We build bagging and case-packing lines and sell them through dealers, who also install and service them.
They now ask us for a four-axis palletizing robot arm of our own for the end of the line.

1. Volume is 300 a year. The arm without its control cabinet should cost no more than €16,000 at the works.
2. It carries 130 kg, gripper included, at about 3.2 m from its turning axis. The load must stay level in every position.
3. At 1.8 m from the turning axis, the tool face must serve every height from 0.3 to 2.0 m above the floor. The arm turns 165° each way and the tool 360° each way.
4. The turn reaches 130°/s, the two arm axes 105°/s and the tool 220°/s. A load of 40 kg m² about the tool axis is at full speed in 0.3 s.
5. It returns to a taught point within ±1 mm.
6. The tool face follows ISO 9409-1-125-6-M10. Air at 6 bar in a 10 mm hose and a 12-pole M12 lead are available there.
7. Our separate cabinet supplies 400 V three-phase, 20 kVA. The arm plugs in at its base.
8. The foot fits within 1.05 × 1.05 m, the body is no wider than 1.3 m, and the arm weighs at most 1,600 kg. A fork truck with tines 120 mm wide and 50 mm thick must be able to carry it.
9. If a drive runs away at full speed with full load, the arm must stop by itself, and the repair must need only small parts.
10. A dealer can replace any line that runs out to the wrist without cutting it, find each axis's zero again without measuring instruments, and free one axis at a time when the drives are dead.
11. It works in a dry, dusty hall, behind a fence that the dealer supplies.

---

**What 130 kg at 3.2 m asks**

1. *Reach.* The shoulder stands 300 mm ahead of the turning axis and 680 mm up. The arms are 1,280 and 1,370 mm long, and the tool axis is 280 mm ahead of the wrist pivot. With the elbow held to 160°, shoulder and wrist are √(1280² + 1370² − 2·1280·1370·cos 160°) = 2,610 mm apart, so the reach is 300 + 2,610 + 280 = 3,190 mm.
2. *Foot.* The payload weighs 1,275 N. Lifted at 1 g it pulls with 2,550 N, which tips the arm about the foot's front edge with 2,550 × 2.73 m = 7.0 kNm. Even if all of an arm of 1,420 kg sat on the turning axis, it would resist with only 6.4 kNm. The 920 × 900 mm foot therefore has eight holes for M20 anchors.

**Keeping the drives out of the arm**

3. *Elbow drive.* A motor and reducer at the elbow would weigh about 100 kg and add 100 × 9.81 × 1.275 = 1.25 kNm at the shoulder. The shoulder would also feel the payload at its full distance, 1,275 × 2.89 = 3.7 kNm. Those two nearly use up a 5,390 Nm reducer before the links are counted. Instead, a 460 mm crank on the shoulder's line moves the upper arm's 460 mm tail through a push rod. The shoulder then feels the payload as if it hung at the elbow: 1,275 × 1.275 = 1.63 kNm.
4. *Level load.* A fifth drive at the wrist would add cost and weight. Two levelling rods and a triangular link do the job passively. The rear rod keeps the link's angle to the turntable, and the front rod passes it on to the wrist.
5. *No balancer.* The links bring about 3.7 kNm at the shoulder (estimate), so the total is about 5,300 Nm against 5,390 rated. A spring or gas balancer would ease this, but it is one more wearing part and the cost aim speaks against it. The thin margin stays open: the parts must be weighed, and above 5,390 Nm the links must get lighter or a balancer must come after all. An iron counterweight on the crank offsets the upper arm.

**Torque, axis by axis**

- *Turn.* A 7.5 kW motor drives 29:95 gears and a hollow reducer: 34.6 × 95/29 = 113. At 3,000 rpm that allows 159°/s. The whole arm stores about 7.7 kJ at full speed and reach (estimate), or about 2,990 kg m². The 7,800 Nm peak brings it to speed in about 0.9 s. A motor on the axis would block the middle, where the cables must pass. The gears' 0.16 mm of backlash comes before the reducer, so at the tool it is 0.16/142.5/34.6 × 3,190 = 0.10 mm. The reducer's own bearings carry the tilting, of which the lifted payload alone brings 2,550 × 3.19 = 8.1 kNm; their moment rating has to be confirmed.
- *Shoulder.* 5,300/(163.5 × 0.8) = 41 Nm of the motor's 48. The brake holds 72 × 163.5 = 11,770 Nm. Sixteen M16 on a 190 mm circle hold 22,000 Nm by friction, against a peak of 11,000.
- *Crank.* About 2,050 Nm of 5,390. It has the shoulder's motor and reducer, so a dealer stocks one set. With the arms folded to 20°, the push rod's lever shrinks to 460 × sin 17.5° = 138 mm, and the payload alone puts up to 1,275 × 1.37 × cos 28°/0.138 = 11.2 kN into the rod.
- *Tool.* 1,000/40 = 25 rad/s², so 220°/s takes 0.15 s for the load alone. Ratio 81 gives 222°/s at 3,000 rpm.

**Iron at the shoulder, aluminium for upper arm and wrist**

6. *Upper arm.* It is an A356-T6 box with 10 mm walls, about 42 kg. In iron with the same walls it would weigh about 69 kg more and add 860 Nm, which the shoulder doesn't have. The wrist housing is of the same alloy.
7. *Lower arm.* It is a ductile iron box with 13 mm walls, forked at its foot round the crank. Every start of the turn twists it, so the foot's rear opening ends in an arch of 65 mm radius.
8. *Pivots.* Each has opposed taper roller bearings, set by shims, between lip seals or a cover. Pins are 70 mm at the elbow, 60 at the wrist, 50 at the push rod and 40 at the levelling rods. The elbow has a stub pin from each side and an open middle for the cables.

**Stopping a runaway**

9. *Arms.* Pairs of polyurethane buffers end every range. The worst overrun brings about 2.25 kJ, and two buffers take 2.4 (estimate). A motor that keeps pushing adds up to 11,000 × 0.025/0.222 = 1.2 kJ over the front buffers' stroke. Where the crank's buffers meet the stretched lower arm, it adds up to 11,000 × 0.025/0.145 = 1.9 kJ to an overrun of up to 1.6. Both are too much. The arms' buffers must grow, or a switch must cut the drives ahead of them.
10. *Turn.* A rigid stop would pass the blow into the castings. A soft steel post bends instead, and is replaced.

**Ten lines through a turning base**

11. The lines rise through a tube of 70 mm bore. Twisted over only a short rise, they would exceed their 360° a metre. A conduit loop in the base gives them about 716 mm, so 165° becomes 230° a metre.
12. Bushes or clamps hold the lines, or the conduit round them, on both sides of each joint that they cross. Motor 4's cables have couplings on the table, the tool lead plugs in at both ends, and the hose pushes in. Bushes are split, and the holes pass every plug.

**How each family is made**

- Base, turntable, arms, crank, link, rods, wrist, reducer covers, counterweight: sand cast and machined. At 300 a year patterns pay and dies don't. This asks for draft, core prints and raised pads.
- Pins, caps, link cover, hoods, crank hub and shaft, cable tube, tool flange, end plate, stop post: turned, with fits ground where bearings or seals run.
- Gears of the turn: 42CrMo4, hobbed on ground seats and nitrided. There is no quench after cutting to distort them, so tooth grinding is saved.
- Connector plate, outlet plate, bottom cover: laser-cut S235. Gasket: cut foam. Conduit saddle: printed nylon. Gauge bar: milled steel with two 8 mm pins. Board for brake release and encoder backup: FR4, etched and fitted with its parts.
- Bought: motors with brakes and encoders, reducers, bearings, seals, buffers, connectors, clamps, screws, release box, gauge pin.

**Assembly and service**

1. Screw the bottom cover with its conduit under the base. Fit the turn's reducer, stop post and centre gear.
2. Lower the turntable; add cable tube and motor 1.
3. Join crank, lower arm and push rod on the bench and lower them between the cheeks. Push in both shoulder reducers from outside, then fit covers and motors.
4. Pin the upper arm at the elbow and fit the link. Pin the push rod to the tail, then bolt on the counterweight.
5. Add the finished wrist, then the levelling rods.
6. Draw in the cables, close bushes and clamps, and fit the connector plate.
7. Fill with grease and set the zeros. An 8 mm pin through two reamed holes marks axes 1 to 3; a gauge bar links two holes on axis 4.

**Check against the brief**

1. Cost: not costed, so the €16,000 isn't shown; castings, machining and bought parts must be priced before release. Three equal large motors, two equal shoulder reducers, no balancer, no fifth drive and unground teeth serve it.
2. Reach of about 3.2 m: met at 3,190 mm. 130 kg there: to be tested, since only 2% of the shoulder's rated torque is left by estimated masses. Level load: met by geometry; with the upper arm raised 20°, the front rod's lever is only 610 × sin 10° = 106 mm, so the effect of play is to be tested there.
3. Heights at 1.8 m: met, up to 2.21 m for the 2.0 asked; at 0.3 m the lower arm stands at 122°, the upper arm droops 66° and the elbow is at 55°, all within their ranges. Turning ranges: met, at 165° and 360° each way.
4. Speeds: met by ratio, at 159, 110, 110 and 222°/s; how often the shoulder's 7.5 kW motor can lift the full load at full speed is to be tested. Tool start: met, at 0.17 s of the 0.3 allowed, with about ½ × 1.7 × 0.0265² × 81² = 3.9 kg m² for the rotor.
5. ±1 mm: to be tested; the reducers' lost motion decides.
6. Tool face: met in threads, dowel hole, recess and rim. The rim is turned to the standard's 160 mm; at the 190 mm of the reducer's case it would be 30 mm too wide for a gripper that centres on it. The gauge bar of axis 4 steps in by 125 − 80 = 45 mm to reach it. Air and lead: missed at the face itself; they end on the wrist beside the tool motor, so the gripper's own hose and lead must follow the tool's turn. Question to the buyer: will that do, or should a rotary union with slip rings bring both to the face, at a cost in money, height and payload?
7. Plugs at the base: met. 20 kVA: to be tested. Lifting the full load at full speed takes about 12 kW, but the three large motors at their limit of 15 kW each would take 45. The controller therefore holds the drives' joint draw to 20 kVA and stretches any move that would need more.
8. Foot 920 × 900 mm and width 1,156 mm: met. Mass: estimated at 1,310 to 1,420 kg, to be weighed. Fork pockets of 132 × 75 mm take the tines, but carrying is missed until it is known how the arm must be folded to balance on them. A wrong pose could tip it, so the pose must first be worked out from weighed parts, then tried with crane slings as a backstop.
9. Runaway: missed for the tool axis, which has no end stop and relies on its brake, and for shoulder and crank if their motors keep pushing. For the turn it isn't shown: that push must be added to its sum, and all three are to be tested. The tool axis needs a stop at just over 360° each way, with two trailing rings, since one allows less than 720° in all. It must take the load's ½ × 40 × 3.84² = 295 J, the rotor's energy and the motor's push of up to 1,000 Nm, and it costs room under the wrist. Buffer ratings are estimates, and the stop for folded arms has almost no stroke to spare, so force and stroke must be measured on samples. Sharp corners of some cast stops may yield locally; their stress must be worked out, and their radii enlarged if it is too high.
10. Lines: met, as their plugs are at most 26 mm wide and the holes at least 36. Brake release: met, with a release box that comes with each arm. Zeros: met, with the gauge pin and bar that come with it too. The box's four buttons free one brake each, fed by the cabinet's key switch or a rescue battery. The crank's counterweight can come down just behind the base, so buttons on the connector plate would put the dealer under it. The box therefore hangs outside the fence, on a 10 m lead that stays plugged into the plate. Reach, 0.6 m of load beyond it and 0.5 m of room put the fence 3.2 + 0.6 + 0.5 = 4.3 m from the turning axis, so the lead is long enough. Its wires of 0.5 mm² lose 0.7 V of the 24 at a brake's 1 A. Its socket has 8 poles, so the tool lead's 12 don't enter it. The model below has no tool stop, larger arm buffers or cut-off switch, fork pose, gauge pin, gauge bar or release box yet. All of these hold up its release, and so does the buyer's answer on the outlets.
11. Dry, dusty hall: to be tested. The base isn't watertight and the crank has no guard, so the fence is essential.

Other weak spots:
- The reducers are rated for 6,000 hours at rated torque; life in service is untested, and must be worked out from the buyer's duty cycle.
- The crank's small ball bearing must be proved at the drive's peak.
- The base conduit wears, and changing it takes the robot off the floor, so its life under twisting lines must be tested first.
- First castings need checking for voids in the foot pads, buffer bar, upper arm hub, link and wrist.
- Reducer pilots and dowel holes need gauging, since they are closer than plain milling holds.

design.py (build123d, millimetres) builds the pieces and their assembly, and ends with product, the parts list, where each made piece names the folder of its shop programs. Its other words: bodies: what moves as one, the first standing still; joins: how the copies of a body hold; joints: a tree, each at 0 in the pose drawn; loops: pins that close a linkage; couples: gears, screws, belts and cables; cables: drawn only; order: each copy with the way it comes from, and how far; show: about six seconds of the product at work; stands: false if it is held, hung or bolted down; mounted: what a wall, door or bench holds; carries: the load of its use; yearly: how many are made in a year; spec: the ratings, loads, sizes and flows of such a product; turn: leaves its place by turning; drives: what moves each axis; tools: tool points with their payload; unit: two parts of one bought reducer or screw. Part 1 of 5:

FILE: design.py
"""Four-axis palletizing robot with three parallelograms: 130 kg at 3.2 m."""
import functools
import math
from typing import NamedTuple

from build123d import *


# ---------------------------------------------------------------- axes and links
# The robot faces -x. Arms and rods are drawn lying: x along the link, y in the plane of the arms, +z to the robot's left.
SHOULDER = (-300, 680)  # x and height of axes 2 and 3
LOWER_ARM = 1280
UPPER_ARM = 1370
CRANK = 460  # the upper arm's tail is as long
TAIL_RISE = 2.5  # degrees between the tail and the upper arm's line
FRONT_LEG, FRONT_ANGLE = 610, 150  # front levelling loop: link's leg and wrist's horn
REAR_LEG, REAR_ANGLE = 470, 26  # rear levelling loop: link's leg and turntable's lug
FRONT_PLANE, REAR_PLANE = -163, -290  # z of the two levelling rods; the rear one passes outside the reducer's cover
AXIS_4 = -280  # ahead of the wrist pivot
LEAN, DROOP = 25, 18.5
TURN = 165  # each way
ARM_RANGE, DROOP_RANGE, SPREAD = (48, 175), (-20, 120), (20, 160)  # the lower arm up from +x, the upper arm down from level, and between the two
OVERRUN = 0.5  # degrees from the end of each of these ranges to its buffers

DRAFT = 1.0
LEAD_IN = 1.0  # chamfer at the mouth of every seat
SLIP = 0.03  # a sliding fit, off the shaft; its bore is gauged to H7
PILOT_PLAY = 0.2  # of a pilot that only guides
SNUG = 0.02  # the same, for a taper bearing's cone on its pin
LOOSE = 0.4  # round what another seat centres
TIGHT = 0.04  # interference of a bearing's rings
ALLOY_TIGHT = 0.07  # the same, for a cup in aluminium, which grows more when warm
BALL_TIGHT = 0.02  # the same, on the ground journal of a small ball bearing
FLOAT = 1  # a ball bearing's outer ring slides in its seat, with this much room behind it: the reducers locate the parts
PITCH = {3: 0.5, 5: 0.8, 6: 1, 8: 1.25, 10: 1.5, 12: 1.75, 16: 2}
CLEAR = {3: 3.4, 5: 5.5, 6: 6.6, 8: 9, 10: 11, 12: 13.5, 16: 17.5}
TAP_DRILL = {3: 2.5, 5: 4.2, 6: 5, 8: 6.8, 10: 8.5, 12: 10.2, 16: 14}
POINTED_TO = 25  # larger drills leave a flat floor
HEAD_ROOM = {6: 11, 8: 14, 10: 17.5, 12: 20, 16: 26}
SOCKET_HEAD = {3: (5.5, 2.5), 5: (8.5, 4), 6: (10, 5), 8: (13, 6), 10: (16, 8), 12: (18, 10), 16: (24, 14)}  # ISO 4762: head, key


def polar(r, angle, centre=(0, 0)):
    return centre[0] + r * math.cos(math.radians(angle)), centre[1] + r * math.sin(math.radians(angle))


def circle_of(pcd, count, start=0):
    return [polar(pcd / 2, start + 360 * k / count) for k in range(count)]


def square_of(x, y):
    return [(x, y), (-x, y), (-x, -y), (x, -y)]


TAIL = polar(CRANK, TAIL_RISE)
HORN = polar(FRONT_LEG, FRONT_ANGLE)
REAR = polar(REAR_LEG, REAR_ANGLE)
LUG = polar(REAR_LEG, REAR_ANGLE, SHOULDER)
SIDE = Plane.XZ.location  # the plane of the arms


# ---------------------------------------------------------------- passive pivots
class Pivot(NamedTuple):
    """An eye with two taper roller bearings, between the lugs of a fork. z runs from the eye's middle to the pin's flange."""
    bearing: str
    bore: float
    od: float
    width: float
    land: float  # the pin in the lugs and under the seals
    seal: float  # width of a seal
    ring: float  # thickness of a snap ring
    shoulder: float  # its inside diameter, clear of the cage
    cup: float  # z of a cup's back; each cage needs 4 mm behind it
    eye: float  # z of the eye's face
    near: float  # z of the face under the pin's flange
    far: float  # -z of the face under the cap
    flange: float
    pcd: float
    draw: float  # length of the M12 screw that draws the cap in

    @property
    def cone(self):
        return self.cup + self.width

    @property
    def slot(self):
        return self.eye + 4

    @property
    def rings(self):
        return sorted({self.cup - self.ring, -self.cup})


ROD_PIVOT = Pivot("32008", 40, 68, 19, 50, 8, 2.5, 61, 4.5, 33, 68, 68, 116, 90, 110)
REAR_PIVOT = ROD_PIVOT._replace(far=91)
PUSH_PIVOT = Pivot("32010", 50, 80, 20, 60, 8, 2.5, 72, 4.5, 34, 63, 63, 110, 88, 110)
WRIST_PIVOT = Pivot("32012", 60, 95, 23, 75, 10, 3, 86, 20, 55, 122, 127, 130, 108, 140)
# The elbow is open in the middle. Each of the upper arm's two lugs is an eye with its own pair, set on its own stub pin, so no preload passes through the fork.
ELBOW_PIVOT = Pivot("32914", 70, 100, 20, 85, 9, 3, 91, 5, 37, 118, 0, 130, 108, 140)
ELBOW_LUG = 62  # from the middle plane to the middle of each pair
ELBOW_HALF, FORK_SLOT, FORK_LEFT, FORK_RIGHT = ELBOW_LUG + ELBOW_PIVOT.eye, ELBOW_LUG + ELBOW_PIVOT.slot, ELBOW_LUG + ELBOW_PIVOT.near, -150
ELBOW_CAP_T, ELBOW_SPIGOT, STUB_SOCKET = 16, (50, 15), 16  # the cap's head runs in the inner seal; its spigot is centred in a socket in the stub's end
LINK_PIVOT = ELBOW_PIVOT._replace(cup=16, eye=48)
LINK_PIN_SEAT = -137  # z of the face under the link pin's flange
LINK_MIDDLE, LINK_FACE = -202, -262  # z of the link's bearing pair and of its outer face
FLANGE_T, FLANGE_SCREWS, FLANGE_SINK = 14, 8, 8.6
CAP_T, CAP_GAP, CAP_SOCKET, CAP_THREAD, DRAW_BITE = 12, 0.5, 20, 20, 16
SHIM = 1  # the cap is drawn down solid on shims at the pin's end, picked to set the preload; the bearings are packed with grease
SHIM_BORE = {40: 28, 50: 40, 60: 48, 70: 56}  # DIN 988, by outside diameter
GROOVE_PLAY = 0.15  # DIN 472
HOOD_WALL, HOOD_LENGTH, HOOD_TOP, HOOD_PLAY, HOOD_SCREWS = 8, 30, 6, 0.2, (-30, -120)
END_PLATE_T, LINK_DRAW = 18, 220  # one M12 through the link pin draws in the end plate and the elbow's right cap
LINK_COVER = (136, 26, 10)  # diameter, height, spigot


def groove_depth(bore):
    return 1.5 if bore < 75 else 1.75  # DIN 472


# ---------------------------------------------------------------- bought drives
# The reducers have the outer sizes and ratings of sizes 400C, 550 and 80E
class Motor(NamedTuple):
    """A servo motor: its face at z = 0, the body toward +z, sockets toward -y."""
    frame: float
    length: float
    spigot: float
    pcd: float
    screw: int
    flange: float
    shaft: float
    reach: float
    key: tuple  # width, height, length, depth in the shaft
    end_screw: int
    cap: tuple  # the encoder's diameter and height
    o_ring: int  # under its flange
    seams: tuple  # where the lengths of its housing meet


BIG_MOTOR = Motor(176, 272, 114.3, 200, 12, 18, 35, 65, (10, 8, 50, 5), 8, (72, 38), 125, (36, 212))
SMALL_MOTOR = Motor(110, 192, 95, 130, 8, 12, 19, 40, (6, 6, 28, 3.5), 6, (62, 36), 100, (78, 92, 148))
SEAM = 1.5  # width and depth
SHAFT_SHOULDER = 8  # from a motor's face to the shoulder on its shaft

# Axis 1: hollow cycloidal reducer, heights above the floor
BASE_TOP, R1_FOOT, R1_FLANGE_TOP, R1_CASE_TOP, R1_TOP, R1_SLEEVE_TOP = 165, 125, 190, 212, 236, 240
R1_PILOT, R1_FLANGE, R1_CASE, R1_CARRIER, R1_SLEEVE, R1_BORE = 400, 485, 436, 370, 164, 100
R1_CASE_BOLTS, R1_CASE_DOWEL = circle_of(460, 16, 11.25), polar(230, 90)
R1_CARRIER_BOLTS, R1_CARRIER_DOWEL = [polar(168, angle) for angle in (*range(126, 235, 18), *range(-18, 73, 18))], polar(168, 90)  # none under motor 1 and the cheeks
R1_SLEEVE_BOLTS, R1_O_RING = circle_of(140, 6), 307
MODULE, PINION_TEETH, GEAR_TEETH, BACKLASH = 3, 29, 95, 0.08
GEAR_CENTRES = MODULE * (PINION_TEETH + GEAR_TEETH) / 2
MOTOR_1_ANGLE, MOTOR_1_SEAT = -65, 325
MOTOR_1 = polar(GEAR_CENTRES, MOTOR_1_ANGLE)
PINION_HUB, PINION_LENGTH, PINION_FACE, PINION_ROOM = 56, 58, 30, 102
GEAR_RIM, GEAR_BORE = (260, 286), 86
GEAR_BEARING = (110, 140, 16, 290)  # 61822, and the height of its underside
TUBE = (82, 70, 116, 8, 122)  # outside, bore, flange, flange thickness, height of its lower end
TUBE_TRACK, TUBE_LEAD = (80, 150), (4.5, 6)  # the seal's track: diameter and top; its lead-in to DIN 3760: off the diameter, and length
TUBE_SEAT, TUBE_BOSS, TUBE_SCREWS = 322, 128, circle_of(100, 4, 45)

# Axes 2 and 3: cycloidal reducers, distances from the middle plane
R2_FACE, R2_CASE_FROM, R2_FLANGE_FROM, R2_BACK, COVER_FACE = 125, 135, 205, 230, 268
R2_CARRIER, R2_CASE, R2_FLANGE, R2_PILOT, R2_PILOT_DEPTH = 272, 316, 370, 120, 8
R2_CASE_BOLTS = circle_of(344, 24, 7.5)
R2_SPIGOT, R2_END = 300, 235  # the case centres the cover, and the cover the motor
# Sixteen M16 at 98 kN, on the carrier's hard counterbores, hold 22,000 N m by friction; two dowels clock the joint
R2_CARRIER_BOLTS, R2_DOWELS, R2_BOLT_SEAT = [spot for k, spot in enumerate(circle_of(190, 18)) if k % 9], circle_of(190, 2), 211
R2_O_RINGS = (212, 150)  # outside and inside the bolts
COVER_ROOM, COVER_O_RING, COVER_PORTS = (168, 18), R1_O_RING, [(0, 125), (0, -125)]
FOOT_BEARING = (240, 300, 28, 80)  # 61848, and z of its inner face
CRANK_BEARING = (60, 110, 22)  # 6212
CRANK_SHAFT_BODY, CRANK_HUB_COLLAR, CRANK_BORE = 72, 256, 96

# Axis 4: heights from the wrist pivot
DECK_BOTTOM, DECK_TOP, R4_FACE, TOOL_FACE = -130, -42, -188, -212
R4_CARRIER, R4_CASE, R4_FLANGE, R4_FLANGE_T, R4_PILOT, R4_PILOT_T, R4_RECESS = 150, 190, 222, 12, 160, 20, 50
R4_CASE_BOLTS, R4_CARRIER_BOLTS, R4_DOWEL, R4_O_RING = circle_of(206, 12, 15), circle_of(102, 12, 15), polar(64, 210), 170
TOOL_BOLTS, TOOL_DOWEL, TOOL_RECESS, TOOL_RIM = circle_of(125, 6), polar(62.5, 30), (80, 6), 160  # threads, dowel hole, recess and rim of ISO 9409-1-125-6-M10

# Seals of the grease rooms
O_RING_CORD, O_RING_GROOVE = 3.5, (4.8, 2.7)  # squeezed by 23%; the ring is stretched onto the groove's inner wall
BONDED_SEAL = 1.5  # under the grease plugs

# Buffers of 70 Shore D: each takes about 50 kN and 0.5 kJ in 16 mm, and 115 kN and 1.2 kJ in its whole stroke of 25 mm, which ends 13 mm above the screw's head.
# They are replaced after a crash.
BUFFER = (40, 50, 4)  # diameter, height, seat of the screw on the steel core
FOLD_BUFFER, DOG_BUFFER = (50, *BUFFER[1:]), (40, 20, 4)  # the first takes two thirds more, where the folded arms leave little stroke
GAUGE_PIN = 8  # an axis is at its mark when this pin passes two reamed holes

# Harness to the wrist
CABLE_HOLE, CONDUIT_HOLE, BUSH_LENGTH = 52, 36, 16  # every plug passes the holes; bushes and conduits are split, and are closed round the finished lines
CONDUIT, CONDUIT_PLANE = 28.5, -149  # NW 23; z of its loop, between the lower arm and the right cheek
CLAMP, CLAMP_SCREWS = (30, 57, 21), [(0, -20), (0, 20)]  # DIN 3015-1 size 4: length, width, height of the middle
P_CLIP_SCREW = {7: 12, 18: 17, 25: 21}  # rubber-lined P-clips for M5: from the axis of what they hold to the screw, by its diameter; the larger have long legs, so that the screw passes the loop
P_CLIP_W, P_CLIP_T, P_CLIP_LINER, P_CLIP_LEGS = 12, 0.8, 1.5, 1.8  # width and thickness of the band; thickness of the rubber, and of both legs


# ---------------------------------------------------------------- shapes of castings
class Hub(NamedTuple):
    """A circle that an outline wraps. The outline's other nodes are corners: (x, y, radius)."""
    x: float
    y: float
    r: float


def headings(circles):
    return [math.atan2(b[1] - a[1], b[0] - a[0]) - math.asin((b[2] - a[2]) / math.dist(a[:2], b[:2])) for a, b in zip(circles, circles[1:] + circles[:1])]


def outline(nodes, inset=0.0, z=0.0):
    """Straights and tangent arcs, anticlockwise round the nodes, drawn in by inset."""
    ways = headings([n if isinstance(n, Hub) else (n[0], n[1], 0) for n in nodes])
    circles = []
    for k, node in enumerate(nodes):
        turn = (ways[k] - ways[k - 1] + math.pi) % math.tau - math.pi
        r, mean = math.copysign(node[2], turn), ways[k - 1] + turn / 2
        circles.append(node if isinstance(node, Hub) else (node[0] - r * math.sin(mean) / math.cos(turn / 2), node[1] + r * math.cos(mean) / math.cos(turn / 2), r))
    on = lambda c, way: Vector(c[0] + (c[2] - inset) * math.sin(way), c[1] - (c[2] - inset) * math.cos(way), z)
    edges = []
    for k, c in enumerate(circles):
        sweep = (ways[k] - ways[k - 1]) % math.tau - math.tau * (c[2] < 0)
        edges.append(Edge.make_three_point_arc(on(c, ways[k - 1]), on(c, ways[k - 1] + sweep / 2), on(c, ways[k])))
        edges.append(Edge.make_line(on(c, ways[k]), on(circles[(k + 1) % len(circles)], ways[k])))
    return Wire(edges)


def oblong(x0, y0, x1, y1, r):
    return [(x0, y0, r), (x1, y0, r), (x1, y1, r), (x0, y1, r)]


def creases(solid):
    """The edges at which two faces meet at an angle."""
    faces = {}
    for face in solid.faces():
        for edge in face.edges():
            faces.setdefault(edge, []).append(face)
    return [e for e, pair in faces.items() if len(pair) == 2 and pair[0].normal_at(e @ 0.5).get_angle(pair[1].normal_at(e @ 0.5)) > 25]


def slab(nodes, z0, z1, edge=0.0, parting=None, inset=0.0, plan=None, draft=DRAFT):
    """The outline from z0 to z1, with draft away from its parting and rounded edges. plan: (x, half width, radius) where the width changes."""
    parting = (z0 + z1) / 2 if parting is None else parting
    solid = Solid.make_loft([outline(nodes, inset + abs(z - parting) * math.tan(math.radians(draft)), z) for z in sorted({z0, parting, z1})], ruled=True)
    if plan:
        rim = outline([(x, -w, r) for x, w, r in plan] + [(x, w, r) for x, w, r in reversed(plan)], inset, -1000)
        solid = (solid & Solid.extrude(Face(rim), (0, 0, 2000)).rotate(Axis.X, 90)).solid()
    return solid.fillet(edge, creases(solid)) if edge else solid


def turned(*profile):
    """A solid of revolution about z, from (diameter, z) points."""
    points = [p for p, q in zip(profile, profile[1:] + profile[:1]) if p != q]
    return Solid.revolve(Face(Wire.make_polygon([(d / 2, 0, z) for d, z in points])), 360, Axis.Z)


def boss(at, d, root, face, edge=0.0):
    """A round boss, d across at its face, with draft toward its root."""
    solid = turned((0, root), (d + 2 * abs(face - root) * math.tan(math.radians(DRAFT)), root), (d, face), (0, face))
    if edge:
        solid = solid.fillet(edge, solid.edges().filter_by_position(Axis.Z, face - 0.01, face + 0.01).filter_by(GeomType.CIRCLE))
    return solid.moved(Pos(*at))


def barrel(at, d, z0, z1, parting=None):
    """A boss with a face at each end."""
    parting = (z0 + z1) / 2 if parting is None else parting
    return turned((0, z0), (d, z0), (d + 2 * max(z1 - parting, parting - z0) * math.tan(math.radians(DRAFT)), parting), (d, z1), (0, z1)).moved(Pos(*at))


def rib(profile, half):
    """A rib that stands along z, from its (x, z, radius) corners, with draft toward its crest."""
    (x0, *_, x1), (z0, *_, z1) = (sorted(corner[k] for corner in profile) for k in (0, 1))
    return slab(profile, -half - 1, half + 1, draft=0).rotate(Axis.X, 90) & slab(oblong(x0 - 5, -half, x1 + 5, half, 3), z0, z1 + 1, parting=z0)


def hollowed(outside, hollows):
    with BuildPart() as casting:
        add(outside)
        for hollow in hollows:
            add(hollow, mode=Mode.SUBTRACT)
    return casting.part


def fork_slot(at, middle, start, end, reach=130):
    """Room for a levelling rod's eye, open between two directions."""
    half = ROD_PIVOT.slot
    fan = Solid.make_cylinder(reach, 2 * half, angle=end - start).rotate(Axis.Z, start)
    return fan.fuse(Solid.make_cylinder(ROD_EYE + 4, 2 * half)).moved(Pos(*at, middle - half))


# ---------------------------------------------------------------- machined features; each plane's z points out of the metal
def above(z, x=0, y=0):
    return Plane((x, y, z), (1, 0, 0), (0, 0, 1))


def below(z, x=0, y=0):
    return Plane((x, y, z), (1, 0, 0), (0, 0, -1))


class Pad(NamedTuple):
    """A face that is milled flat: a diameter, or length and width."""
    at: Plane
    size: float | tuple

    def tools(self):
        return []


class Seat(NamedTuple):
    """A stepped bore, as (diameter, depth). under: the opening below its last step; sunk: how deep in the piece it begins."""
    at: Plane
    steps: tuple
    under: float = 0
    sunk: float = 0

    def tools(self):
        profile, top = [(0, 0)], 0
        for d, depth in self.steps:
            profile += [(d + 2 * LEAD_IN, -top), (d, -top - LEAD_IN)] if top == 0 else [(d, -top)]
            profile.append((d, -depth))
            top = depth
        return [self.at * turned(*profile, (0, -top))]


class Bore(NamedTuple):
    """A bore right through, finished in one pass. slot: the depths between which a fork is open; grooves: (depth, width)."""
    at: Plane
    d: float
    length: float
    slot: tuple = ()
    grooves: tuple = ()

    def tools(self):
        d, wide, root, profile = self.d, self.d + 2 * LEAD_IN, self.d + 2 * groove_depth(self.d), []
        for depth, width in self.grooves:
            profile += [(d, -depth), (root, -depth), (root, -depth - width), (d, -depth - width)]
        return [self.at * turned((0, 0), (wide, 0), (d, -LEAD_IN), *profile, (d, LEAD_IN - self.length), (wide, -self.length), (0, -self.length))]


class Mouth(NamedTuple):
    """The lead-in of a bore that is cut from its other end."""
    at: Plane
    d: float

    def tools(self):
        return [self.at * turned((0, 0), (self.d + 2 * LEAD_IN, 0), (self.d - 2 * LEAD_IN, -2 * LEAD_IN), (0, -2 * LEAD_IN))]


class Groove(NamedTuple):
    """A ring groove in a face."""
    at: Plane
    d: float
    width: float
    depth: float

    def tools(self):
        inner, outer = self.d - self.width, self.d + self.width
        return [self.at * turned((inner, 0), (outer, 0), (outer, -self.depth), (inner, -self.depth))]


class Holes(NamedTuple):
    """kind: "clear" or "tap" for an M size, "drill" or "ream" for a diameter. sink: depth of the counterbore; fine: a fine pitch."""
    at: Plane
    spots: list
    kind: str
    size: float
    depth: float
    through: bool = False
    sink: float = 0
    fine: float = 0

    @property
    def pitch(self):
        return self.fine or PITCH[self.size]

    @property
    def drill(self):
        return self.size - self.fine if self.fine else {"clear": CLEAR, "tap": TAP_DRILL}.get(self.kind, {}).get(self.size, self.size)

    @property
    def pilot(self):
        """The stock drill that goes first."""
        return round(self.drill - (self.kind == "ream") * (0.15 if self.size <= 8 else 0.2 if self.size <= 13 else 0.25), 2)

    @property
    def drilled(self):
        return self.depth + (0 if self.through else math.ceil(2.5 * self.pitch) if self.kind == "tap" else 2 * (self.kind == "ream"))

    def tools(self):
        d = self.size if self.kind == "tap" else self.drill
        profile = [(HEAD_ROOM[self.size], 0), (HEAD_ROOM[self.size], -self.sink)] if self.sink else []
        profile += [(d, -self.sink), (d, -self.depth)]
        if self.through:
            profile.append((0, -self.depth))
        else:
            core = self.pilot
            profile += [(core, -self.depth), (core, -self.drilled), (0, -self.drilled - core / 2 * math.tan(math.radians(20)) * (core <= POINTED_TO))]
        hole = turned((0, 0), *profile)
        return [hole.moved(self.at.location * Pos(*spot)) for spot in self.spots]

    def screws(self, lift=0.0):
        return [self.at.location * Pos(*spot, lift - self.sink) for spot in self.spots]


def machined(blank, features):
    with BuildPart() as piece:
        add(blank)
        for feature in features:
            if tools := feature.tools():
                add(tools, mode=Mode.SUBTRACT)
    return piece.part


def ring_grooves(p):
    return tuple((p.eye - z - p.ring - GROOVE_PLAY / 2, p.ring + GROOVE_PLAY) for z in reversed(p.rings))


def eye_features(p, at, d, middle=0.0, outer=None, tight=TIGHT):
    """Both faces of an eye, and its bore with the grooves for the snap rings."""
    top, bottom = middle + p.eye, middle - p.eye if outer is None else outer
    return [Pad(above(top, *at), d), Pad(below(bottom, *at), d), Bore(above(top, *at), p.od - tight, top - bottom, grooves=ring_grooves(p))]


def flange_threads(p, face, lug):
    return Holes(face, circle_of(p.pcd, FLANGE_SCREWS), "tap", 8, lug if lug < 35 else 18, through=lug < 35)


def fork_features(p, frame, d):
    """Both faces of a fork, its bore, and the threads for the pin's flange. frame: the pivot's place."""
    near, far, lug = Plane(frame * Pos(0, 0, p.near)), Plane(frame * Pos(0, 0, -p.far) * Rot(180, 0, 0)), p.near - p.slot
    return [Pad(near, d), Pad(far, d), Bore(near, p.land, p.near + p.far, slot=(lug, p.near + p.slot)), flange_threads(p, near, lug)]


def motor_bolts(m):
    return circle_of(m.pcd, 4, 45)


def o_ring_groove(at, d):
    return Groove(at, d + 1 + O_RING_GROOVE[0], *O_RING_GROOVE)


def radial(r, angle, z):
    return Plane((*polar(r, angle), z), (0, 0, 1), (*polar(1, angle), 0))


def grease_port(at, spot, wall):
    """M10 x 1, spot-faced. Grease goes in by a nipple on the motor's side of each reducer, and the old grease leaves by a plug on its output side."""
    return Holes(at, [spot], "tap", 10, wall, through=True, sink=2, fine=1)


def clamp_pad(seat, root):
    """Carries a conduit clamp; the conduit runs along the seat's x."""
    return slab(oblong(-CLAMP[0] / 2, -CLAMP[1] / 2, CLAMP[0] / 2, CLAMP[1] / 2, 4), -root, 0, parting=-root, inset=-2).moved(seat.location)


class Stop(NamedTuple):
    """Buffers in the plane of the arms: their seat, the direction they stand in, and their places on the seat, along z and to the right."""
    seat: tuple
    way: float
    spots: list

    def holes(self, frame=Location()):
        return Holes(Plane(frame * Plane((*self.seat, 0), (0, 0, 1), (*polar(1, self.way), 0)).location), self.spots, "tap", 8, 16)

    def drafted_holes(self):
        """Where the seat comes off the pattern, each buffer leans with its draft."""
        return [self.holes()._replace(at=Plane(self.holes().at.location * Pos(*spot) * Rot(0, math.copysign(DRAFT, spot[0]), 0)), spots=[(0, 0)]) for spot in self.spots]

    def block(self, nodes, z0, z1, frame=Location(), parting=0):
        """A drafted block that has this outline where the buffers stand."""
        return slab(nodes, z0, z1, 3, parting=parting, inset=-abs(self.spots[0][0] - parting) * math.tan(math.radians(DRAFT))).moved(self.tips(frame))

    def tips(self, frame=Location()):
        """The face that they meet: y points into it."""
        return frame * Pos(*polar(BUFFER[1], self.way, self.seat)) * Rot(0, 0, self.way - 90)


def from_table(angle):
    """Takes the turntable's side view to that of a link which stands at this angle on the shoulder."""
    return Rot(0, 0, -angle) * Pos(-SHOULDER[0], -SHOULDER[1])


FLIP = Rot(180, 0, 0)

# ---------------------------------------------------------------- stops of the arms
# An overrun with 130 kg at 105 deg/s, rotor and weight counted and no help from its brake, brings 2.25 kJ to the front stop, 2.0 to the back stop, 1.2 to the crank's
# low or high stop and up to 1.6 to those between crank and lower arm. Every stop has two buffers, and no two links meet before they have taken it.
FRONT_STOP = Stop((-447, 434), 110, [(-35, 0), (35, 0)])  # on the turntable, for the lower arm's pad
BACK_STOP = Stop((-312, 450), 0, [(-80, -25), (-80, 25)])  # on the turntable, for the lower arm's heel
LOW_STOP = Stop((190, 312), 90, [(-30, 0), (30, 0)])  # on the turntable, for the crank's belly
HIGH_STOP = Stop(polar(220, -63), 37, [(149, -25), (149, 25)])  # on the crank, for a lug on the left drum
FOLD_STOP = Stop((267, 52), 253, [(-29, 0), (29, 0)])  # on a bar in the lower arm, for the crank's saddle
STRETCH_STOP = Stop((-52, -135), 158, [(-28, 0), (28, 0)])  # on the crank, for the lower arm's front wall
ARM_STOPS = (ARM_RANGE[0] - OVERRUN, ARM_RANGE[1] + OVERRUN)
CRANK_STOPS = (DROOP_RANGE[0] + TAIL_RISE - OVERRUN, DROOP_RANGE[1] + TAIL_RISE + OVERRUN)
SPREAD_STOPS = (SPREAD[0] - TAIL_RISE - OVERRUN, SPREAD[1] - TAIL_RISE + OVERRUN)  # from the crank to the lower arm
GAUGE_1, GAUGE_2, GAUGE_3 = polar(272, 214), (-106, 548), (-217, 472)  # marks on the turntable: straight ahead, lower arm upright, upper arm level

# ---------------------------------------------------------------- base
FOOT_X, FOOT_Y, FOOT_CUT, FOOT_TOP, FOOT_RELIEF, FOOT_SKIN, FOOT_RIM = 460, 450, 112, 42, 9, 17, 36
FOOT = [(x * a, y * b, 30) for a, b in ((1, -1), (1, 1), (-1, 1), (-1, -1)) for x, y in ((FOOT_X - FOOT_CUT, FOOT_Y), (FOOT_X, FOOT_Y - FOOT_CUT))[::-a * b]]
CORNER_PAD, PAD_EDGE, ANCHOR_PAD = 228, 6, 4  # corner pads begin this far from the middle, and stand this high on top
BASE_PARTING = FOOT_TOP - 10
SIDE_PAD = (130, 70)
CONE_FOOT, CONE_TOP, CONE_WALL = 586, 506, 20
POCKET = (145, 444, 135, 14)  # fork pocket: half length, outer side, top, wall
POCKET_INNER = 298
ANCHORS = square_of(400, 310) + square_of(320, 390)
FLOOR_DOWELS = [(415, 0), (-415, 0)]
# The post of axis 1 stands in a deep socket
# It stays elastic under the drive's peak torque (27 kN). A runaway at full speed and reach brings 7.7 kJ, rotor counted: brake and dog buffer take 1.4,
# and the post the rest, by bending about 40 degrees at 80 to 150 kN. The ductile buttress bears that, and only post and buffer are replaced.
STOP_AT, STOP_POST, STOP_SOCKET = (-292, 0), (50, 107), 125
SOCKET_BOSS, BUTTRESS_NOSE, BUTTRESS_HALF = 94, -348, (52, 108)  # diameter of the boss under it; x of its front; half its width there and at the cone
BUTTRESS = [(BUTTRESS_NOSE, -BUTTRESS_HALF[0], 44), (-218, -BUTTRESS_HALF[1], 14), (-218, BUTTRESS_HALF[1], 14), (BUTTRESS_NOSE, BUTTRESS_HALF[0], 44)]
GAUGE_BLOCK, GAUGE_BLOCK_TOP = oblong(-30, -19, 13, 19, 6), 158
PANEL_AT, PANEL_TILT, PANEL = (288, 30, 100), 18, (350, 104, 5)  # connector plate
PANEL_OPENING, PANEL_DEPTH, GASKET_T, SPACER = (306, 68), 140, 6, (10, 4)  # steel spacers stop the foam's squeeze at a third
PANEL_SCREWS = [(x, y) for x in (-162, -54, 54, 162) for y in (-43, 43)]
PANEL_FACE = Plane(PANEL_AT, (0, 1, 0), (math.cos(math.radians(PANEL_TILT)), 0, math.sin(math.radians(PANEL_TILT))))
# A cover closes the base from below, flush in a recess of the cone's rim. It has no screw under the post, so it fits one way only
BOTTOM_RECESS, BOTTOM_T, BOTTOM_FACE, BOTTOM_DRAIN = 594, 3, FOOT_RELIEF + 1, 10
BOTTOM_D, BOTTOM_SEAT, BOTTOM_SCREWS = BOTTOM_RECESS - 2 * LOOSE, BOTTOM_FACE + BOTTOM_T, circle_of(576, 8, 180)[1:]


@functools.cache
def base_outside():
    half, outer, top, _ = POCKET
    with BuildPart() as base:
        add(slab(FOOT, FOOT_RELIEF, FOOT_TOP, 4, parting=BASE_PARTING))
        add(slab([(x - math.copysign(FOOT_RIM, x), y - math.copysign(FOOT_RIM, y), r) for x, y, r in FOOT], 0, FOOT_TOP - FOOT_SKIN, 6, parting=0), mode=Mode.SUBTRACT)
        sole = slab(FOOT, 0, FOOT_TOP + ANCHOR_PAD, parting=BASE_PARTING - 1, inset=PAD_EDGE)
        for x, y in square_of((CORNER_PAD + 500) / 2, (CORNER_PAD + 500) / 2):
            add(sole & slab(oblong(-136, -136, 136, 136, 20), -1, FOOT_TOP + 10, parting=FOOT_TOP - 8).moved(Pos(x, y)))
        for angle, edge in ((0, FOOT_X), (90, FOOT_Y), (180, FOOT_X), (270, FOOT_Y)):
            add(slab(oblong(edge - PAD_EDGE - SIDE_PAD[1], -SIDE_PAD[0] / 2, edge - PAD_EDGE, SIDE_PAD[0] / 2, 10), 0, FOOT_TOP - 10, parting=FOOT_TOP - 10).rotate(Axis.Z, angle))
        for angle in (45, 135, 225, 315):  # ribs under the foot
            add(slab(oblong(270, -9, 380, 9, 4), FOOT_RELIEF + 1, FOOT_TOP - 8, parting=FOOT_TOP - 8).rotate(Axis.Z, angle))
        add(turned((0, FOOT_RELIEF + 1), (CONE_FOOT + 18, FOOT_RELIEF + 1), (CONE_FOOT + 20, FOOT_TOP - 2), (CONE_FOOT, FOOT_TOP + 6), (CONE_TOP + 6, BASE_TOP - 12), (CONE_TOP - 12, BASE_TOP - 5), (CONE_TOP - 13, BASE_TOP), (0, BASE_TOP)))
        pockets = rib([(-outer - 1, FOOT_TOP - 12, 6), (outer + 1, FOOT_TOP - 12, 6), (outer - 1, top, 16), (1 - outer, top, 16)], half + 1).solid()
        add(pockets.fillet(4, creases(pockets)).rotate(Axis.Z, 90))
        add(rib([(-FOOT_X + 8, FOOT_TOP - 8, 2), (-270, FOOT_TOP - 8, 2), (-270, FOOT_TOP + 22, 2), (-FOOT_X + 9, FOOT_TOP + 3, 2)], 11))  # toward the front edge
        add(slab(BUTTRESS, FOOT_TOP - 2, BASE_TOP, parting=FOOT_TOP - 2, draft=2))
        add(slab(GAUGE_BLOCK, FOOT_TOP, GAUGE_BLOCK_TOP, parting=FOOT_TOP).moved(Pos(*GAUGE_1) * Rot(0, 0, math.degrees(math.atan2(*GAUGE_1[::-1])))))
        housing = slab(oblong(-PANEL[0] / 2 - 4, -PANEL[1], PANEL[0] / 2 + 4, PANEL[1] / 2 + 3, 10), -PANEL_DEPTH, 0, parting=-PANEL_DEPTH, inset=-10, draft=4)
        add(housing.moved(PANEL_FACE.location).split(Plane.XY.offset(FOOT_TOP - 6), Keep.TOP))
    return base.part


def base_hollows():
    half, outer, top, wall = POCKET
    cone = turned((0, 0), (CONE_FOOT - 2 * CONE_WALL + 20, 0), (CONE_FOOT - 2 * CONE_WALL, FOOT_TOP), (CONE_TOP - 2 * CONE_WALL + 26, R1_FOOT - 10), (CONE_TOP - 2 * CONE_WALL, R1_FOOT), (0, R1_FOOT))
    pocket = slab(oblong(POCKET_INNER, FOOT_TOP + ANCHOR_PAD, outer - wall, top - wall, 8), -half - 2, half + 2, draft=0).moved(Plane.YZ.location)
    return [cone - boss(STOP_AT, SOCKET_BOSS, BASE_TOP, -1), pocket, pocket.mirror(Plane.XZ), boss(STOP_AT, STOP_POST[0] - 16, BASE_TOP + 4, 0),
            slab(oblong(18 - half, 18 - POCKET_INNER, half - 18, POCKET_INNER - 18, 60), 0, top - 18, 8, parting=0),  # behind the pockets
            slab(oblong(-PANEL_OPENING[0] / 2, -PANEL_OPENING[1] / 2, PANEL_OPENING[0] / 2, PANEL_OPENING[1] / 2, 8), -PANEL_DEPTH, 1, draft=0).moved(PANEL_FACE.location)]


@functools.cache
def base_casting():
    return hollowed(base_outside(), base_hollows())


BASE_RING_HOLES = Holes(above(BASE_TOP), R1_CASE_BOLTS, "tap", 12, 24)
BASE_PANEL_HOLES = Holes(PANEL_FACE, PANEL_SCREWS, "tap", 6, 14)
BASE_BOTTOM_HOLES = Holes(below(BOTTOM_SEAT), BOTTOM_SCREWS, "tap", 5, 11)
BASE_EARTH = Holes(above(FOOT_TOP), [(420, 44)], "tap", 8, 21, sink=2)  # for the site's bonding conductor
BASE_DOWEL = Holes(above(BASE_TOP), [R1_CASE_DOWEL], "ream", 12, 15)
POST_SCREW = Holes(radial(-BUTTRESS_NOSE, 180, BASE_TOP - STOP_SOCKET / 2), [(0, 0)], "tap", 8, STOP_AT[0] - BUTTRESS_NOSE - STOP_POST[0] / 2 + 2, through=True)
BASE_FEATURES = [
    *[Pad(below(0, x, y), (FOOT_X - PAD_EDGE - CORNER_PAD, FOOT_Y - PAD_EDGE - CORNER_PAD)) for x, y in square_of((FOOT_X - PAD_EDGE + CORNER_PAD) / 2, (FOOT_Y - PAD_EDGE + CORNER_PAD) / 2)],
    *[Pad(below(0, side * (FOOT_X - PAD_EDGE - SIDE_PAD[1] / 2), 0), SIDE_PAD[::-1]) for side in (-1, 1)],
    *[Pad(below(0, 0, side * (FOOT_Y - PAD_EDGE - SIDE_PAD[1] / 2)), SIDE_PAD) for side in (-1, 1)],
    Holes(below(0), ANCHORS, "drill", 24, FOOT_TOP + ANCHOR_PAD, through=True),
    Holes(below(0), FLOOR_DOWELS, "ream", 12, 25),
    Seat(below(BOTTOM_FACE), ((BOTTOM_RECESS, BOTTOM_T),), under=-2 * STOP_AT[0] - SOCKET_BOSS), BASE_BOTTOM_HOLES,
    Pad(above(BASE_TOP), CONE_TOP - 13), Pad(above(BASE_TOP, (BUTTRESS_NOSE + BUTTRESS[1][0]) / 2), (BUTTRESS[1][0] - BUTTRESS_NOSE, 2 * BUTTRESS_HALF[1])),
    Seat(above(BASE_TOP), ((R1_PILOT, BASE_TOP - R1_FOOT),), under=R1_PILOT), BASE_RING_HOLES, BASE_DOWEL,
    Holes(above(BASE_TOP), [STOP_AT], "drill", STOP_POST[0], STOP_SOCKET), POST_SCREW, Holes(above(GAUGE_BLOCK_TOP), [GAUGE_1], "ream", GAUGE_PIN, 16),
    BASE_PANEL_HOLES, BASE_EARTH]


def make_base():
    return machined(base_casting(), BASE_FEATURES)


# ---------------------------------------------------------------- bottom cover, with the conduit in which axis 1 twists its lines
# Two clamps hold the conduit in a loop on the cover, and its end stands free in the cable tube. The first clamp also holds the bush that grips the lines.
BASE_CONDUIT, BASE_CONDUIT_BORE = 54.5, 47.5  # NW 48
BASE_CONDUIT_R, BASE_CONDUIT_TOP = 90, 170  # radius of its bends; height of its end
BASE_CONDUIT_WAY, BASE_CONDUIT_WRAP = -45, 225  # its direction toward the axis; degrees round its loop
BASE_CLAMP, BASE_CLAMP_SCREWS = (30, 86, 33), [(0, -33), (0, 33)]  # DIN 3015-1 size 6: length, width, height of the middle
CLINCH_STANDOFF = (8.7, 10)  # M6: diameter and length; each stands up into a clamp's lower half


def bent(angle, upward=False):
    """Along a bend of that conduit, to the left or upward; x is its way."""
    centre, turn = (Pos(0, 0, BASE_CONDUIT_R), Rot(0, -angle, 0)) if upward else (Pos(0, BASE_CONDUIT_R), Rot(0, 0, angle))
    return centre * turn * centre.inverse()


HALF_CLAMP = Pos(BASE_CLAMP[0] / 2, 0)
RISE_CLAMP = Rot(0, 0, BASE_CONDUIT_WAY) * Pos(-BASE_CONDUIT_R, 0, BOTTOM_SEAT + BASE_CLAMP[2]) * HALF_CLAMP.inverse()
ENTRY_CLAMP = RISE_CLAMP * (HALF_CLAMP * bent(BASE_CONDUIT_WRAP) * HALF_CLAMP).inverse()
CLINCH_SPOTS = [tuple((clamp * Pos(*spot)).position)[:2] for clamp in (ENTRY_CLAMP, RISE_CLAMP) for spot in BASE_CLAMP_SCREWS]
BOTTOM_HOLES = ((BOTTOM_SCREWS, CLEAR[5]), (CLINCH_SPOTS, CLINCH_STANDOFF[0]), ([(0, 0)], BOTTOM_DRAIN))


def conduit_stations(start):
    """Along the conduit's middle, from start inside the first clamp: round the loop, through the second clamp, and up into the tube."""
    loop = [ENTRY_CLAMP * HALF_CLAMP * bent(angle) for angle in range(0, BASE_CONDUIT_WRAP + 1, 45)]
    rise = [RISE_CLAMP * HALF_CLAMP * bent(angle, upward=True) for angle in (0, 45, 90)]
    return [ENTRY_CLAMP * HALF_CLAMP.inverse() * Pos(start, 0), *loop, *rise, rise[-1] * Pos(BASE_CONDUIT_TOP - rise[-1].position.Z, 0)]


def make_base_conduit():
    """Bought by the metre."""
    start, *loop, foot, slope, upright, end = [at.position for at in conduit_stations(BUSH_LENGTH + 1)]
    with BuildPart() as conduit:
        with BuildLine():
            Line(start, loop[0])
            ThreePointArc(loop[0], loop[2], loop[-1])
            Line(loop[-1], foot)
            ThreePointArc(foot, slope, upright)
            Line(upright, end)
        with BuildSketch(Plane(start, z_dir=loop[0] - start)):
            Circle(BASE_CONDUIT / 2)
            Circle(BASE_CONDUIT_BORE / 2, mode=Mode.SUBTRACT)
        sweep()
    return conduit.part


def make_bottom_cover():
    with BuildPart() as cover:
        with BuildSketch():
            Circle(BOTTOM_D / 2)
            for spots, d in BOTTOM_HOLES:
                with Locations(*spots):
                    Circle(d / 2, mode=Mode.SUBTRACT)
        extrude(amount=BOTTOM_T)
    return cover.part


# ---------------------------------------------------------------- turntable
NECK_BOTTOM, TABLE_BOTTOM, TABLE_TOP, GEAR_ROOM = 218, 280, 312, (302, 292)  # the neck is on the carrier before the gear's bearing enters its seat
CHEEK_INNER, CHEEK_OUTER, CHEEK_WALL, CHEEK_RIB, BARREL = 172, 245, 33, 192, 402
NECK_POCKET, NECK_RIB = (392, 246), 6  # diameter and floor; degrees
NECK_BAYS = [(12, 30), *[(start, start + 30) for start in range(30, 240, 30)], (240, 275), (315, 348)]
TABLE = [(-272, -252, 14), (-24, -252, 40), Hub(*MOTOR_1, 130), (238, -84, 60), (256, -30, 60), (256, 60, 60), (178, 252, 20), (-272, 252, 14), (-306, 80, 40), (-306, -80, 40)]
CHEEK_FRONT = (-262, 292, 8)
LEFT_CHEEK = [CHEEK_FRONT, (-42, 292, 8), (-40, 520, 30), (-88, 590, 30), Hub(*SHOULDER, BARREL / 2 - 3)]
RIGHT_CHEEK = [CHEEK_FRONT, (160, 292, 8), (160, 824, 10), (-150, 824, 30), Hub(*SHOULDER, BARREL / 2 - 3)]
CHEEK_POCKETS = [(-298, 388, 464), (-245, 326, 472), (-190, 326, 494), (-135, 326, 540), (-80, 326, 520)]  # between the ribs: x, bottom, top
POCKET_WIDTH, POCKET_DEPTH = 36, 38
CABLE_WINDOW = oblong(-103, 380, -57, 440, 10)
TALL_WINDOW = [(-20, 326, 10), (55, 326, 10), (55, 505, 10), (-32, 505, 10), (-8, 400, 60)]
CHEEK_BOSSES = [(x, z) for x in (-262, -150) for z in (372, 442)]
LIFTING_EYE, EYE_HOLE, EYE_T, EYE_RIM = Hub(-312, 936, 44), 46, 24, (70, 6)  # the rim round the hole: diameter, height
EYE_TOP = 977  # a flat on which the casting stands in its first fixture
TABLE_LIP = oblong(-324, TABLE_BOTTOM + 2, -290, TABLE_BOTTOM + 22, 5)  # over the post
APRON = [(-256, 294, 6), (-222, 294, 6), (-366, 468, 6), (-398, 468, 6)]
BUFFER_FACE = SIDE * FRONT_STOP.tips() * Pos(0, -BUFFER[1])
BRACKET = [(-34, 0, 4), (-34, -12, 4), (100, -188, 10), (128, -182, 4), (72, 0, 4)]  # on the buffers' face
BRACKET_CORE = [(0, -25, 8), (98, -152, 8), (170, -152, 8), (120, -25, 8)]
BACK_BLOCK = [(BACK_STOP.seat[0], 384, 2), (BACK_STOP.seat[0], 498, 4), (-350, 498, 10), (-386, 462, 4)]  # behind the apron
HIGH_LUG, HIGH_LUG_Z = [(-52, 0, 4), (49, 0, 6), (49, 42, 12), (-4, 60, 20), (-52, 98, 5)], (128, 222)  # from the tips of the crank's buffers; it stands on the drum's rim
CHEEK_LIP, CHEEK_LIP_T = oblong(-130, 806, 44, 821, 6), 8  # along the top of the right cheek
ZERO_PAD, ZERO_PAD_AT, ZERO_PAD_Z = oblong(194, -16, 207, 16, 3), 156, (-202, -178)  # on the right drum's rim, for the shoulder's zero mark
CHEEK_LUG = [(-452, 512, 4), (-408, 474, 4), (-384, 512, 4)]
STOP_DOG, DOG_HALF, DOG_ROOT_HALF, DOG_HEIGHT = (205, 262, 306), 24, 53, (230, 274)  # x of its root, flank and tip; it meets the post 1 degree past the range
TABLE_CLAMP = Plane(SIDE * Pos(-34, 560, CONDUIT_PLANE - CLAMP[2]) * Rot(0, 0, 70))
COUPLING_FACE, COUPLINGS = 60, {"Power": (126, 20, 25, 52), "Encoder": (172, 12, 18, 38)}  # of motor 4's cables, on the table: x of their faces; y, thread, diameter, length
ENCODER_WAY = (190, -66)  # motor 1's encoder cable comes down behind the motor at this x, and passes it at this y
TABLE_CLIPS = [(7, (ENCODER_WAY[0], -118), 0), (7, (120, ENCODER_WAY[1]), 90),  # size, place, and the side of the screw
               *[(d, (COUPLING_FACE + 14, y), side) for (y, _, d, _), side in zip(COUPLINGS.values(), (-90, 90))]]
ROD_EYE, FORK_BOSS = 48, 130  # radius of a levelling rod's eye; diameter of the forks round it
LUG_PIVOT = SIDE * Pos(*LUG, REAR_PLANE) * FLIP
LUG_POST = [(60, 690, 12), (150, 690, 12), Hub(*LUG, 56), (36, 820, 30)]
LUG_SLOPE = Plane((0, LUG_POST[0][1], -CHEEK_OUTER - 1), z_dir=(0, 0.78, 1))
LUG_CORE = [(76, 722, 10), (136, 722, 10), (146, 866, 10), (110, 866, 10), (66, 800, 10)]
LUG_OPEN = (-22, 220)  # directions in which the lug lets the rod out


def shoulder_plane(side, s):
    """A plane across the shoulder's line, s from the middle, looking outward; side -1 is the left."""
    return Plane((SHOULDER[0], side * s, SHOULDER[1]), (-side, 0, 0), (0, side, 0))

@functools.cache
def turntable_outside():
    near, far = REAR_PLANE + REAR_PIVOT.far, REAR_PLANE - REAR_PIVOT.near
    with BuildPart() as table:
        add(slab(TABLE, TABLE_BOTTOM, TABLE_TOP, 8))
        add(turned((0, NECK_BOTTOM), (R1_CASE, NECK_BOTTOM), (R1_CASE + 2, NECK_BOTTOM + 24), (486, TABLE_BOTTOM + 2), (0, TABLE_BOTTOM + 2)))
        bay = Face(Wire.make_polygon([(NECK_POCKET[0] / 2, 0, NECK_POCKET[1] + 4), (NECK_POCKET[0] / 2 + 4, 0, NECK_POCKET[1]), (260, 0, NECK_POCKET[1] - 2), (260, 0, TABLE_BOTTOM),
                                      (NECK_POCKET[0] / 2 + 8, 0, TABLE_BOTTOM), (NECK_POCKET[0] / 2, 0, TABLE_BOTTOM - 8)]))
        add([Solid.revolve(bay, end - start - NECK_RIB, Axis.Z).rotate(Axis.Z, start + NECK_RIB / 2) for start, end in NECK_BAYS], mode=Mode.SUBTRACT)
        add(turned((0, NECK_BOTTOM + 2), (124, NECK_BOTTOM + 2), (136, NECK_BOTTOM + 24), (158, TABLE_BOTTOM + 3), (0, TABLE_BOTTOM + 3)).moved(Pos(*MOTOR_1)))
        add(slab(oblong(-90, -90, 90, 90, 18), TABLE_TOP - 4, MOTOR_1_SEAT, parting=MOTOR_1_SEAT).moved(Pos(*MOTOR_1)))
        add(boss((0, 0), TUBE_BOSS, TABLE_TOP - 4, TUBE_SEAT))
        root, flank, tip = STOP_DOG
        add(slab([(root, -DOG_ROOT_HALF, 4), (flank, -DOG_HALF, 8), (tip, -DOG_HALF, 3), (tip, DOG_HALF, 3), (flank, DOG_HALF, 8), (root, DOG_ROOT_HALF, 4)], *DOG_HEIGHT, 2, draft=0))
        add(slab(LEFT_CHEEK, CHEEK_RIB, CHEEK_OUTER - 3, 5, parting=CHEEK_RIB).moved(SIDE))
        add(slab(RIGHT_CHEEK, 3 - CHEEK_OUTER, CHEEK_WALL - CHEEK_OUTER, 5, parting=CHEEK_WALL - CHEEK_OUTER).moved(SIDE))
        add(slab([CHEEK_FRONT, (-215, 292, 8), (-330, 520, 8), (-418, 520, 8)], CHEEK_WALL - CHEEK_OUTER - 8, -CHEEK_RIB, 3, inset=2).moved(SIDE))  # rib behind the right cheek's front edge
        for side in (-1, 1):
            drum = barrel(SHOULDER, BARREL - 2, *sorted((side * CHEEK_INNER, side * CHEEK_OUTER)), parting=side * CHEEK_RIB)
            add(drum.fillet(4, drum.edges().filter_by_position(Axis.Z, -CHEEK_INNER - 0.01, CHEEK_INNER + 0.01).filter_by(GeomType.CIRCLE)).moved(SIDE))
        for z0, root in ((205, 205), (-215, -191)):
            add(slab([(-392, 850, 5), (-226, 850, 5), LIFTING_EYE], z0, z0 + EYE_T, 5, parting=root).moved(SIDE).split(Plane.XY.offset(EYE_TOP), Keep.BOTTOM))
            way, rim = math.copysign(1, root), EYE_T + EYE_RIM[1]
            add(boss(LIFTING_EYE[:2], EYE_RIM[0], root + way * (EYE_T - 1), root + way * rim, 3).moved(SIDE))
            add(boss(LIFTING_EYE[:2], EYE_HOLE, root + way * (rim + 1), root - way).moved(SIDE), mode=Mode.SUBTRACT)
        add(slab(TABLE_LIP, -80, 80, 3, draft=0).moved(SIDE))
        add(slab(APRON, -CHEEK_RIB - 10, CHEEK_RIB + 10, draft=0).moved(SIDE))
        add(slab(BRACKET, -84, 84, 2, draft=0).moved(BUFFER_FACE))
        add(slab(BRACKET_CORE, -62, 62, 6, draft=0).moved(BUFFER_FACE), mode=Mode.SUBTRACT)
        add(slab(BACK_BLOCK, *[BACK_STOP.spots[0][0] + side * (BUFFER[0] / 2 + 1) for side in (-1, 1)], draft=0).moved(SIDE))
        add(HIGH_STOP.block(HIGH_LUG, *HIGH_LUG_Z, from_table(CRANK_STOPS[1]).inverse(), parting=CHEEK_RIB).moved(SIDE))
        add([slab(CHEEK_LUG, *sorted((side * 156, side * (CHEEK_RIB + 6))), 3).moved(SIDE) for side in (-1, 1)])
        add(slab(CHEEK_LIP, 3 - CHEEK_OUTER - CHEEK_LIP_T, 10 - CHEEK_OUTER, 3, parting=10 - CHEEK_OUTER).moved(SIDE))
        add(slab(ZERO_PAD, *ZERO_PAD_Z, parting=ZERO_PAD_Z[1]).moved(SIDE * Pos(*SHOULDER) * Rot(0, 0, ZERO_PAD_AT)))
        add(clamp_pad(TABLE_CLAMP, 46))
        add(slab(LUG_POST, far + 4, near - 4, 5, parting=near - 4).split(LUG_SLOPE, Keep.TOP).moved(SIDE))
        add(boss((0, 0), FORK_BOSS, near, far).moved(SIDE * Pos(*LUG) * Rot(0, 0, 180)))
        for x, bottom, top in CHEEK_POCKETS:
            add(slab(oblong(x - POCKET_WIDTH / 2, bottom, x + POCKET_WIDTH / 2, top, 12), CHEEK_OUTER - POCKET_DEPTH, CHEEK_OUTER + 10, 6, parting=CHEEK_OUTER + 10, draft=3).moved(SIDE), mode=Mode.SUBTRACT)
        for spot in CHEEK_BOSSES:
            add(boss(spot, 26, 6 - CHEEK_OUTER, -CHEEK_OUTER - 4).moved(SIDE))
    return table.part


def turntable_hollows():
    return [slab(LUG_CORE, REAR_PLANE - 30, REAR_PLANE + 30, 6).split(LUG_SLOPE.offset(18), Keep.TOP).moved(SIDE), fork_slot(LUG, REAR_PLANE, *LUG_OPEN).moved(SIDE),
            Solid.make_box(130, 2 * ROD_EYE + 8, 2 * ROD_PIVOT.slot - 2).moved(SIDE * Pos(*LUG, REAR_PLANE) * Rot(0, 0, -15) * Pos(0, -ROD_EYE - 3.5, 1 - ROD_PIVOT.slot)),
            *[slab(window, *sorted((side * CHEEK_INNER, side * (CHEEK_OUTER + 20))), parting=side * CHEEK_INNER, inset=-1).moved(SIDE) for window, side in ((CABLE_WINDOW, 1), (CABLE_WINDOW, -1), (TALL_WINDOW, -1))],
            turned((0, NECK_BOTTOM - 6), (GEAR_ROOM[0] + 2, NECK_BOTTOM - 6), (GEAR_ROOM[0], GEAR_ROOM[1] - 4), (GEAR_ROOM[0] - 8, GEAR_ROOM[1]), (0, GEAR_ROOM[1])), boss(MOTOR_1, PINION_ROOM, MOTOR_1_SEAT + 1, 244, 4)]


@functools.cache
def turntable_casting():
    return hollowed(turntable_outside(), turntable_hollows())


TABLE_BOLTS = Holes(above(TABLE_TOP), R1_CARRIER_BOLTS, "clear", 12, TABLE_TOP - R1_TOP, through=True, sink=16)
MOTOR_1_HOLES = Holes(above(MOTOR_1_SEAT, *MOTOR_1), motor_bolts(BIG_MOTOR), "tap", 12, 21)
TABLE_DOWEL = Holes(below(R1_TOP), [R1_CARRIER_DOWEL[:1] + (-R1_CARRIER_DOWEL[1],)], "ream", 12, 17)
TABLE_BUFFERS = [stop.holes(SIDE) for stop in (FRONT_STOP, BACK_STOP, LOW_STOP)]
DOG_BUFFERS = [Holes(Plane((sum(STOP_DOG[1:]) / 2, side * DOG_HALF, sum(DOG_HEIGHT) / 2), z_dir=(0, side, 0)), [(0, 0)], "tap", 8, 15) for side in (-1, 1)]
TABLE_CLAMP_HOLES = Holes(TABLE_CLAMP, CLAMP_SCREWS, "tap", 6, 13)
TABLE_CLIP_HOLES = Holes(above(TABLE_TOP), [polar(P_CLIP_SCREW[d], side, spot) for d, spot, side in TABLE_CLIPS], "tap", 5, 10)
GEAR_PORT = grease_port(above(TABLE_TOP), polar(112, 30), TABLE_TOP - GEAR_ROOM[1])
TABLE_GROOVE, MOTOR_1_GROOVE = o_ring_groove(below(R1_TOP), R1_O_RING), o_ring_groove(above(MOTOR_1_SEAT, *MOTOR_1), BIG_MOTOR.o_ring)
TURNTABLE_FEATURES = [
    Pad(below(NECK_BOTTOM), R1_CASE), Seat(below(NECK_BOTTOM), ((R1_CARRIER, R1_TOP - NECK_BOTTOM),), under=GEAR_ROOM[0]),
    Seat(below(GEAR_ROOM[1]), ((GEAR_BEARING[1] + SLIP, GEAR_BEARING[3] + GEAR_BEARING[2] + FLOAT - GEAR_ROOM[1]), (128, 16), (TUBE[0], TUBE_SEAT - GEAR_ROOM[1])), under=TUBE[0]),
    Pad(above(TUBE_SEAT), TUBE_BOSS), Holes(above(TUBE_SEAT), TUBE_SCREWS, "tap", 6, 14, through=True),
    Pad(above(MOTOR_1_SEAT, *MOTOR_1), (180, 180)), Seat(above(MOTOR_1_SEAT, *MOTOR_1), ((BIG_MOTOR.spigot, 6),), under=PINION_ROOM), MOTOR_1_HOLES, TABLE_BOLTS, TABLE_DOWEL, GEAR_PORT, TABLE_GROOVE, MOTOR_1_GROOVE,
    Holes(below(TABLE_BOTTOM, *GAUGE_1), [(0, 0)], "ream", GAUGE_PIN, TABLE_TOP - TABLE_BOTTOM, through=True),
    Holes(Plane(SIDE * Pos(*GAUGE_2, 3 - CHEEK_OUTER) * FLIP), [(0, 0)], "ream", GAUGE_PIN, CHEEK_WALL - 3, through=True),
    Holes(Plane(SIDE * Pos(*GAUGE_3, CHEEK_OUTER - 3)), [(0, 0)], "ream", GAUGE_PIN, CHEEK_OUTER - 3 - CHEEK_RIB, through=True),
    # The right cheek centres its reducer. The left reducer is centred by the crank's hub, in line with the right one, and then clamped.
    *[feature for side, bore in ((-1, R2_CASE + LOOSE), (1, R2_CASE)) for feature in (
        Pad(shoulder_plane(side, CHEEK_OUTER), BARREL - 2),
        Seat(shoulder_plane(side, CHEEK_OUTER), ((R2_FLANGE, CHEEK_OUTER - R2_FLANGE_FROM), (bore, CHEEK_OUTER - CHEEK_INNER)), under=bore),
        Holes(shoulder_plane(side, R2_FLANGE_FROM), R2_CASE_BOLTS, "tap", 12, 23))],
    Holes(Plane(SIDE * Pos(0, 0, -CHEEK_OUTER - 4) * FLIP), [(x, -z) for x, z in CHEEK_BOSSES], "tap", 10, 16),
    *fork_features(REAR_PIVOT, LUG_PIVOT, FORK_BOSS), *TABLE_BUFFERS, *DOG_BUFFERS, TABLE_CLAMP_HOLES, TABLE_CLIP_HOLES]


def make_turntable():
    return machined(turntable_casting(), TURNTABLE_FEATURES)


# ---------------------------------------------------------------- reducer cover; z from its inner face
COVER_T, COVER_RIM = COVER_FACE - R2_BACK, R2_FLANGE - 2 * LOOSE


@functools.cache
def cover_casting():
    with BuildPart() as cover:
        Cylinder(COVER_RIM / 2, COVER_T, align=(Align.CENTER, Align.CENTER, Align.MIN))
        chamfer(cover.edges().filter_by(GeomType.CIRCLE), LEAD_IN)
        add(turned((0, 0), (COVER_ROOM[0], 0), (COVER_ROOM[0] - 8, COVER_ROOM[1]), (0, COVER_ROOM[1])), mode=Mode.SUBTRACT)
    return cover.part


COVER_RECESS = R2_END - R2_BACK + 1  # it and the motor's seat are cut in one set-up
COVER_BOLTS = Holes(above(COVER_T), R2_CASE_BOLTS, "clear", 12, COVER_T, through=True, sink=13)
COVER_PORT_HOLES = Holes(above(COVER_T), COVER_PORTS, "tap", 10, 14, fine=1)
COVER_GROOVE, COVER_MOTOR_GROOVE = o_ring_groove(below(0), COVER_O_RING), o_ring_groove(above(COVER_T), BIG_MOTOR.o_ring)
COVER_FEATURES = [
    Pad(below(0), R2_FLANGE), Seat(below(0), ((R2_SPIGOT, COVER_RECESS),), under=COVER_ROOM[0] - 8),
    Seat(below(COVER_ROOM[1]), ((BIG_MOTOR.spigot, COVER_T - COVER_ROOM[1] + 2),), under=BIG_MOTOR.spigot), COVER_GROOVE,
    Pad(above(COVER_T), R2_FLANGE), Mouth(above(COVER_T), BIG_MOTOR.spigot), COVER_MOTOR_GROOVE,
    COVER_BOLTS, Holes(above(COVER_T), motor_bolts(BIG_MOTOR), "tap", 12, 21), COVER_PORT_HOLES, Holes(below(COVER_RECESS), COVER_PORTS, "drill", 6, 16, through=True)]


def make_reducer_cover():
    return machined(cover_casting(), COVER_FEATURES)
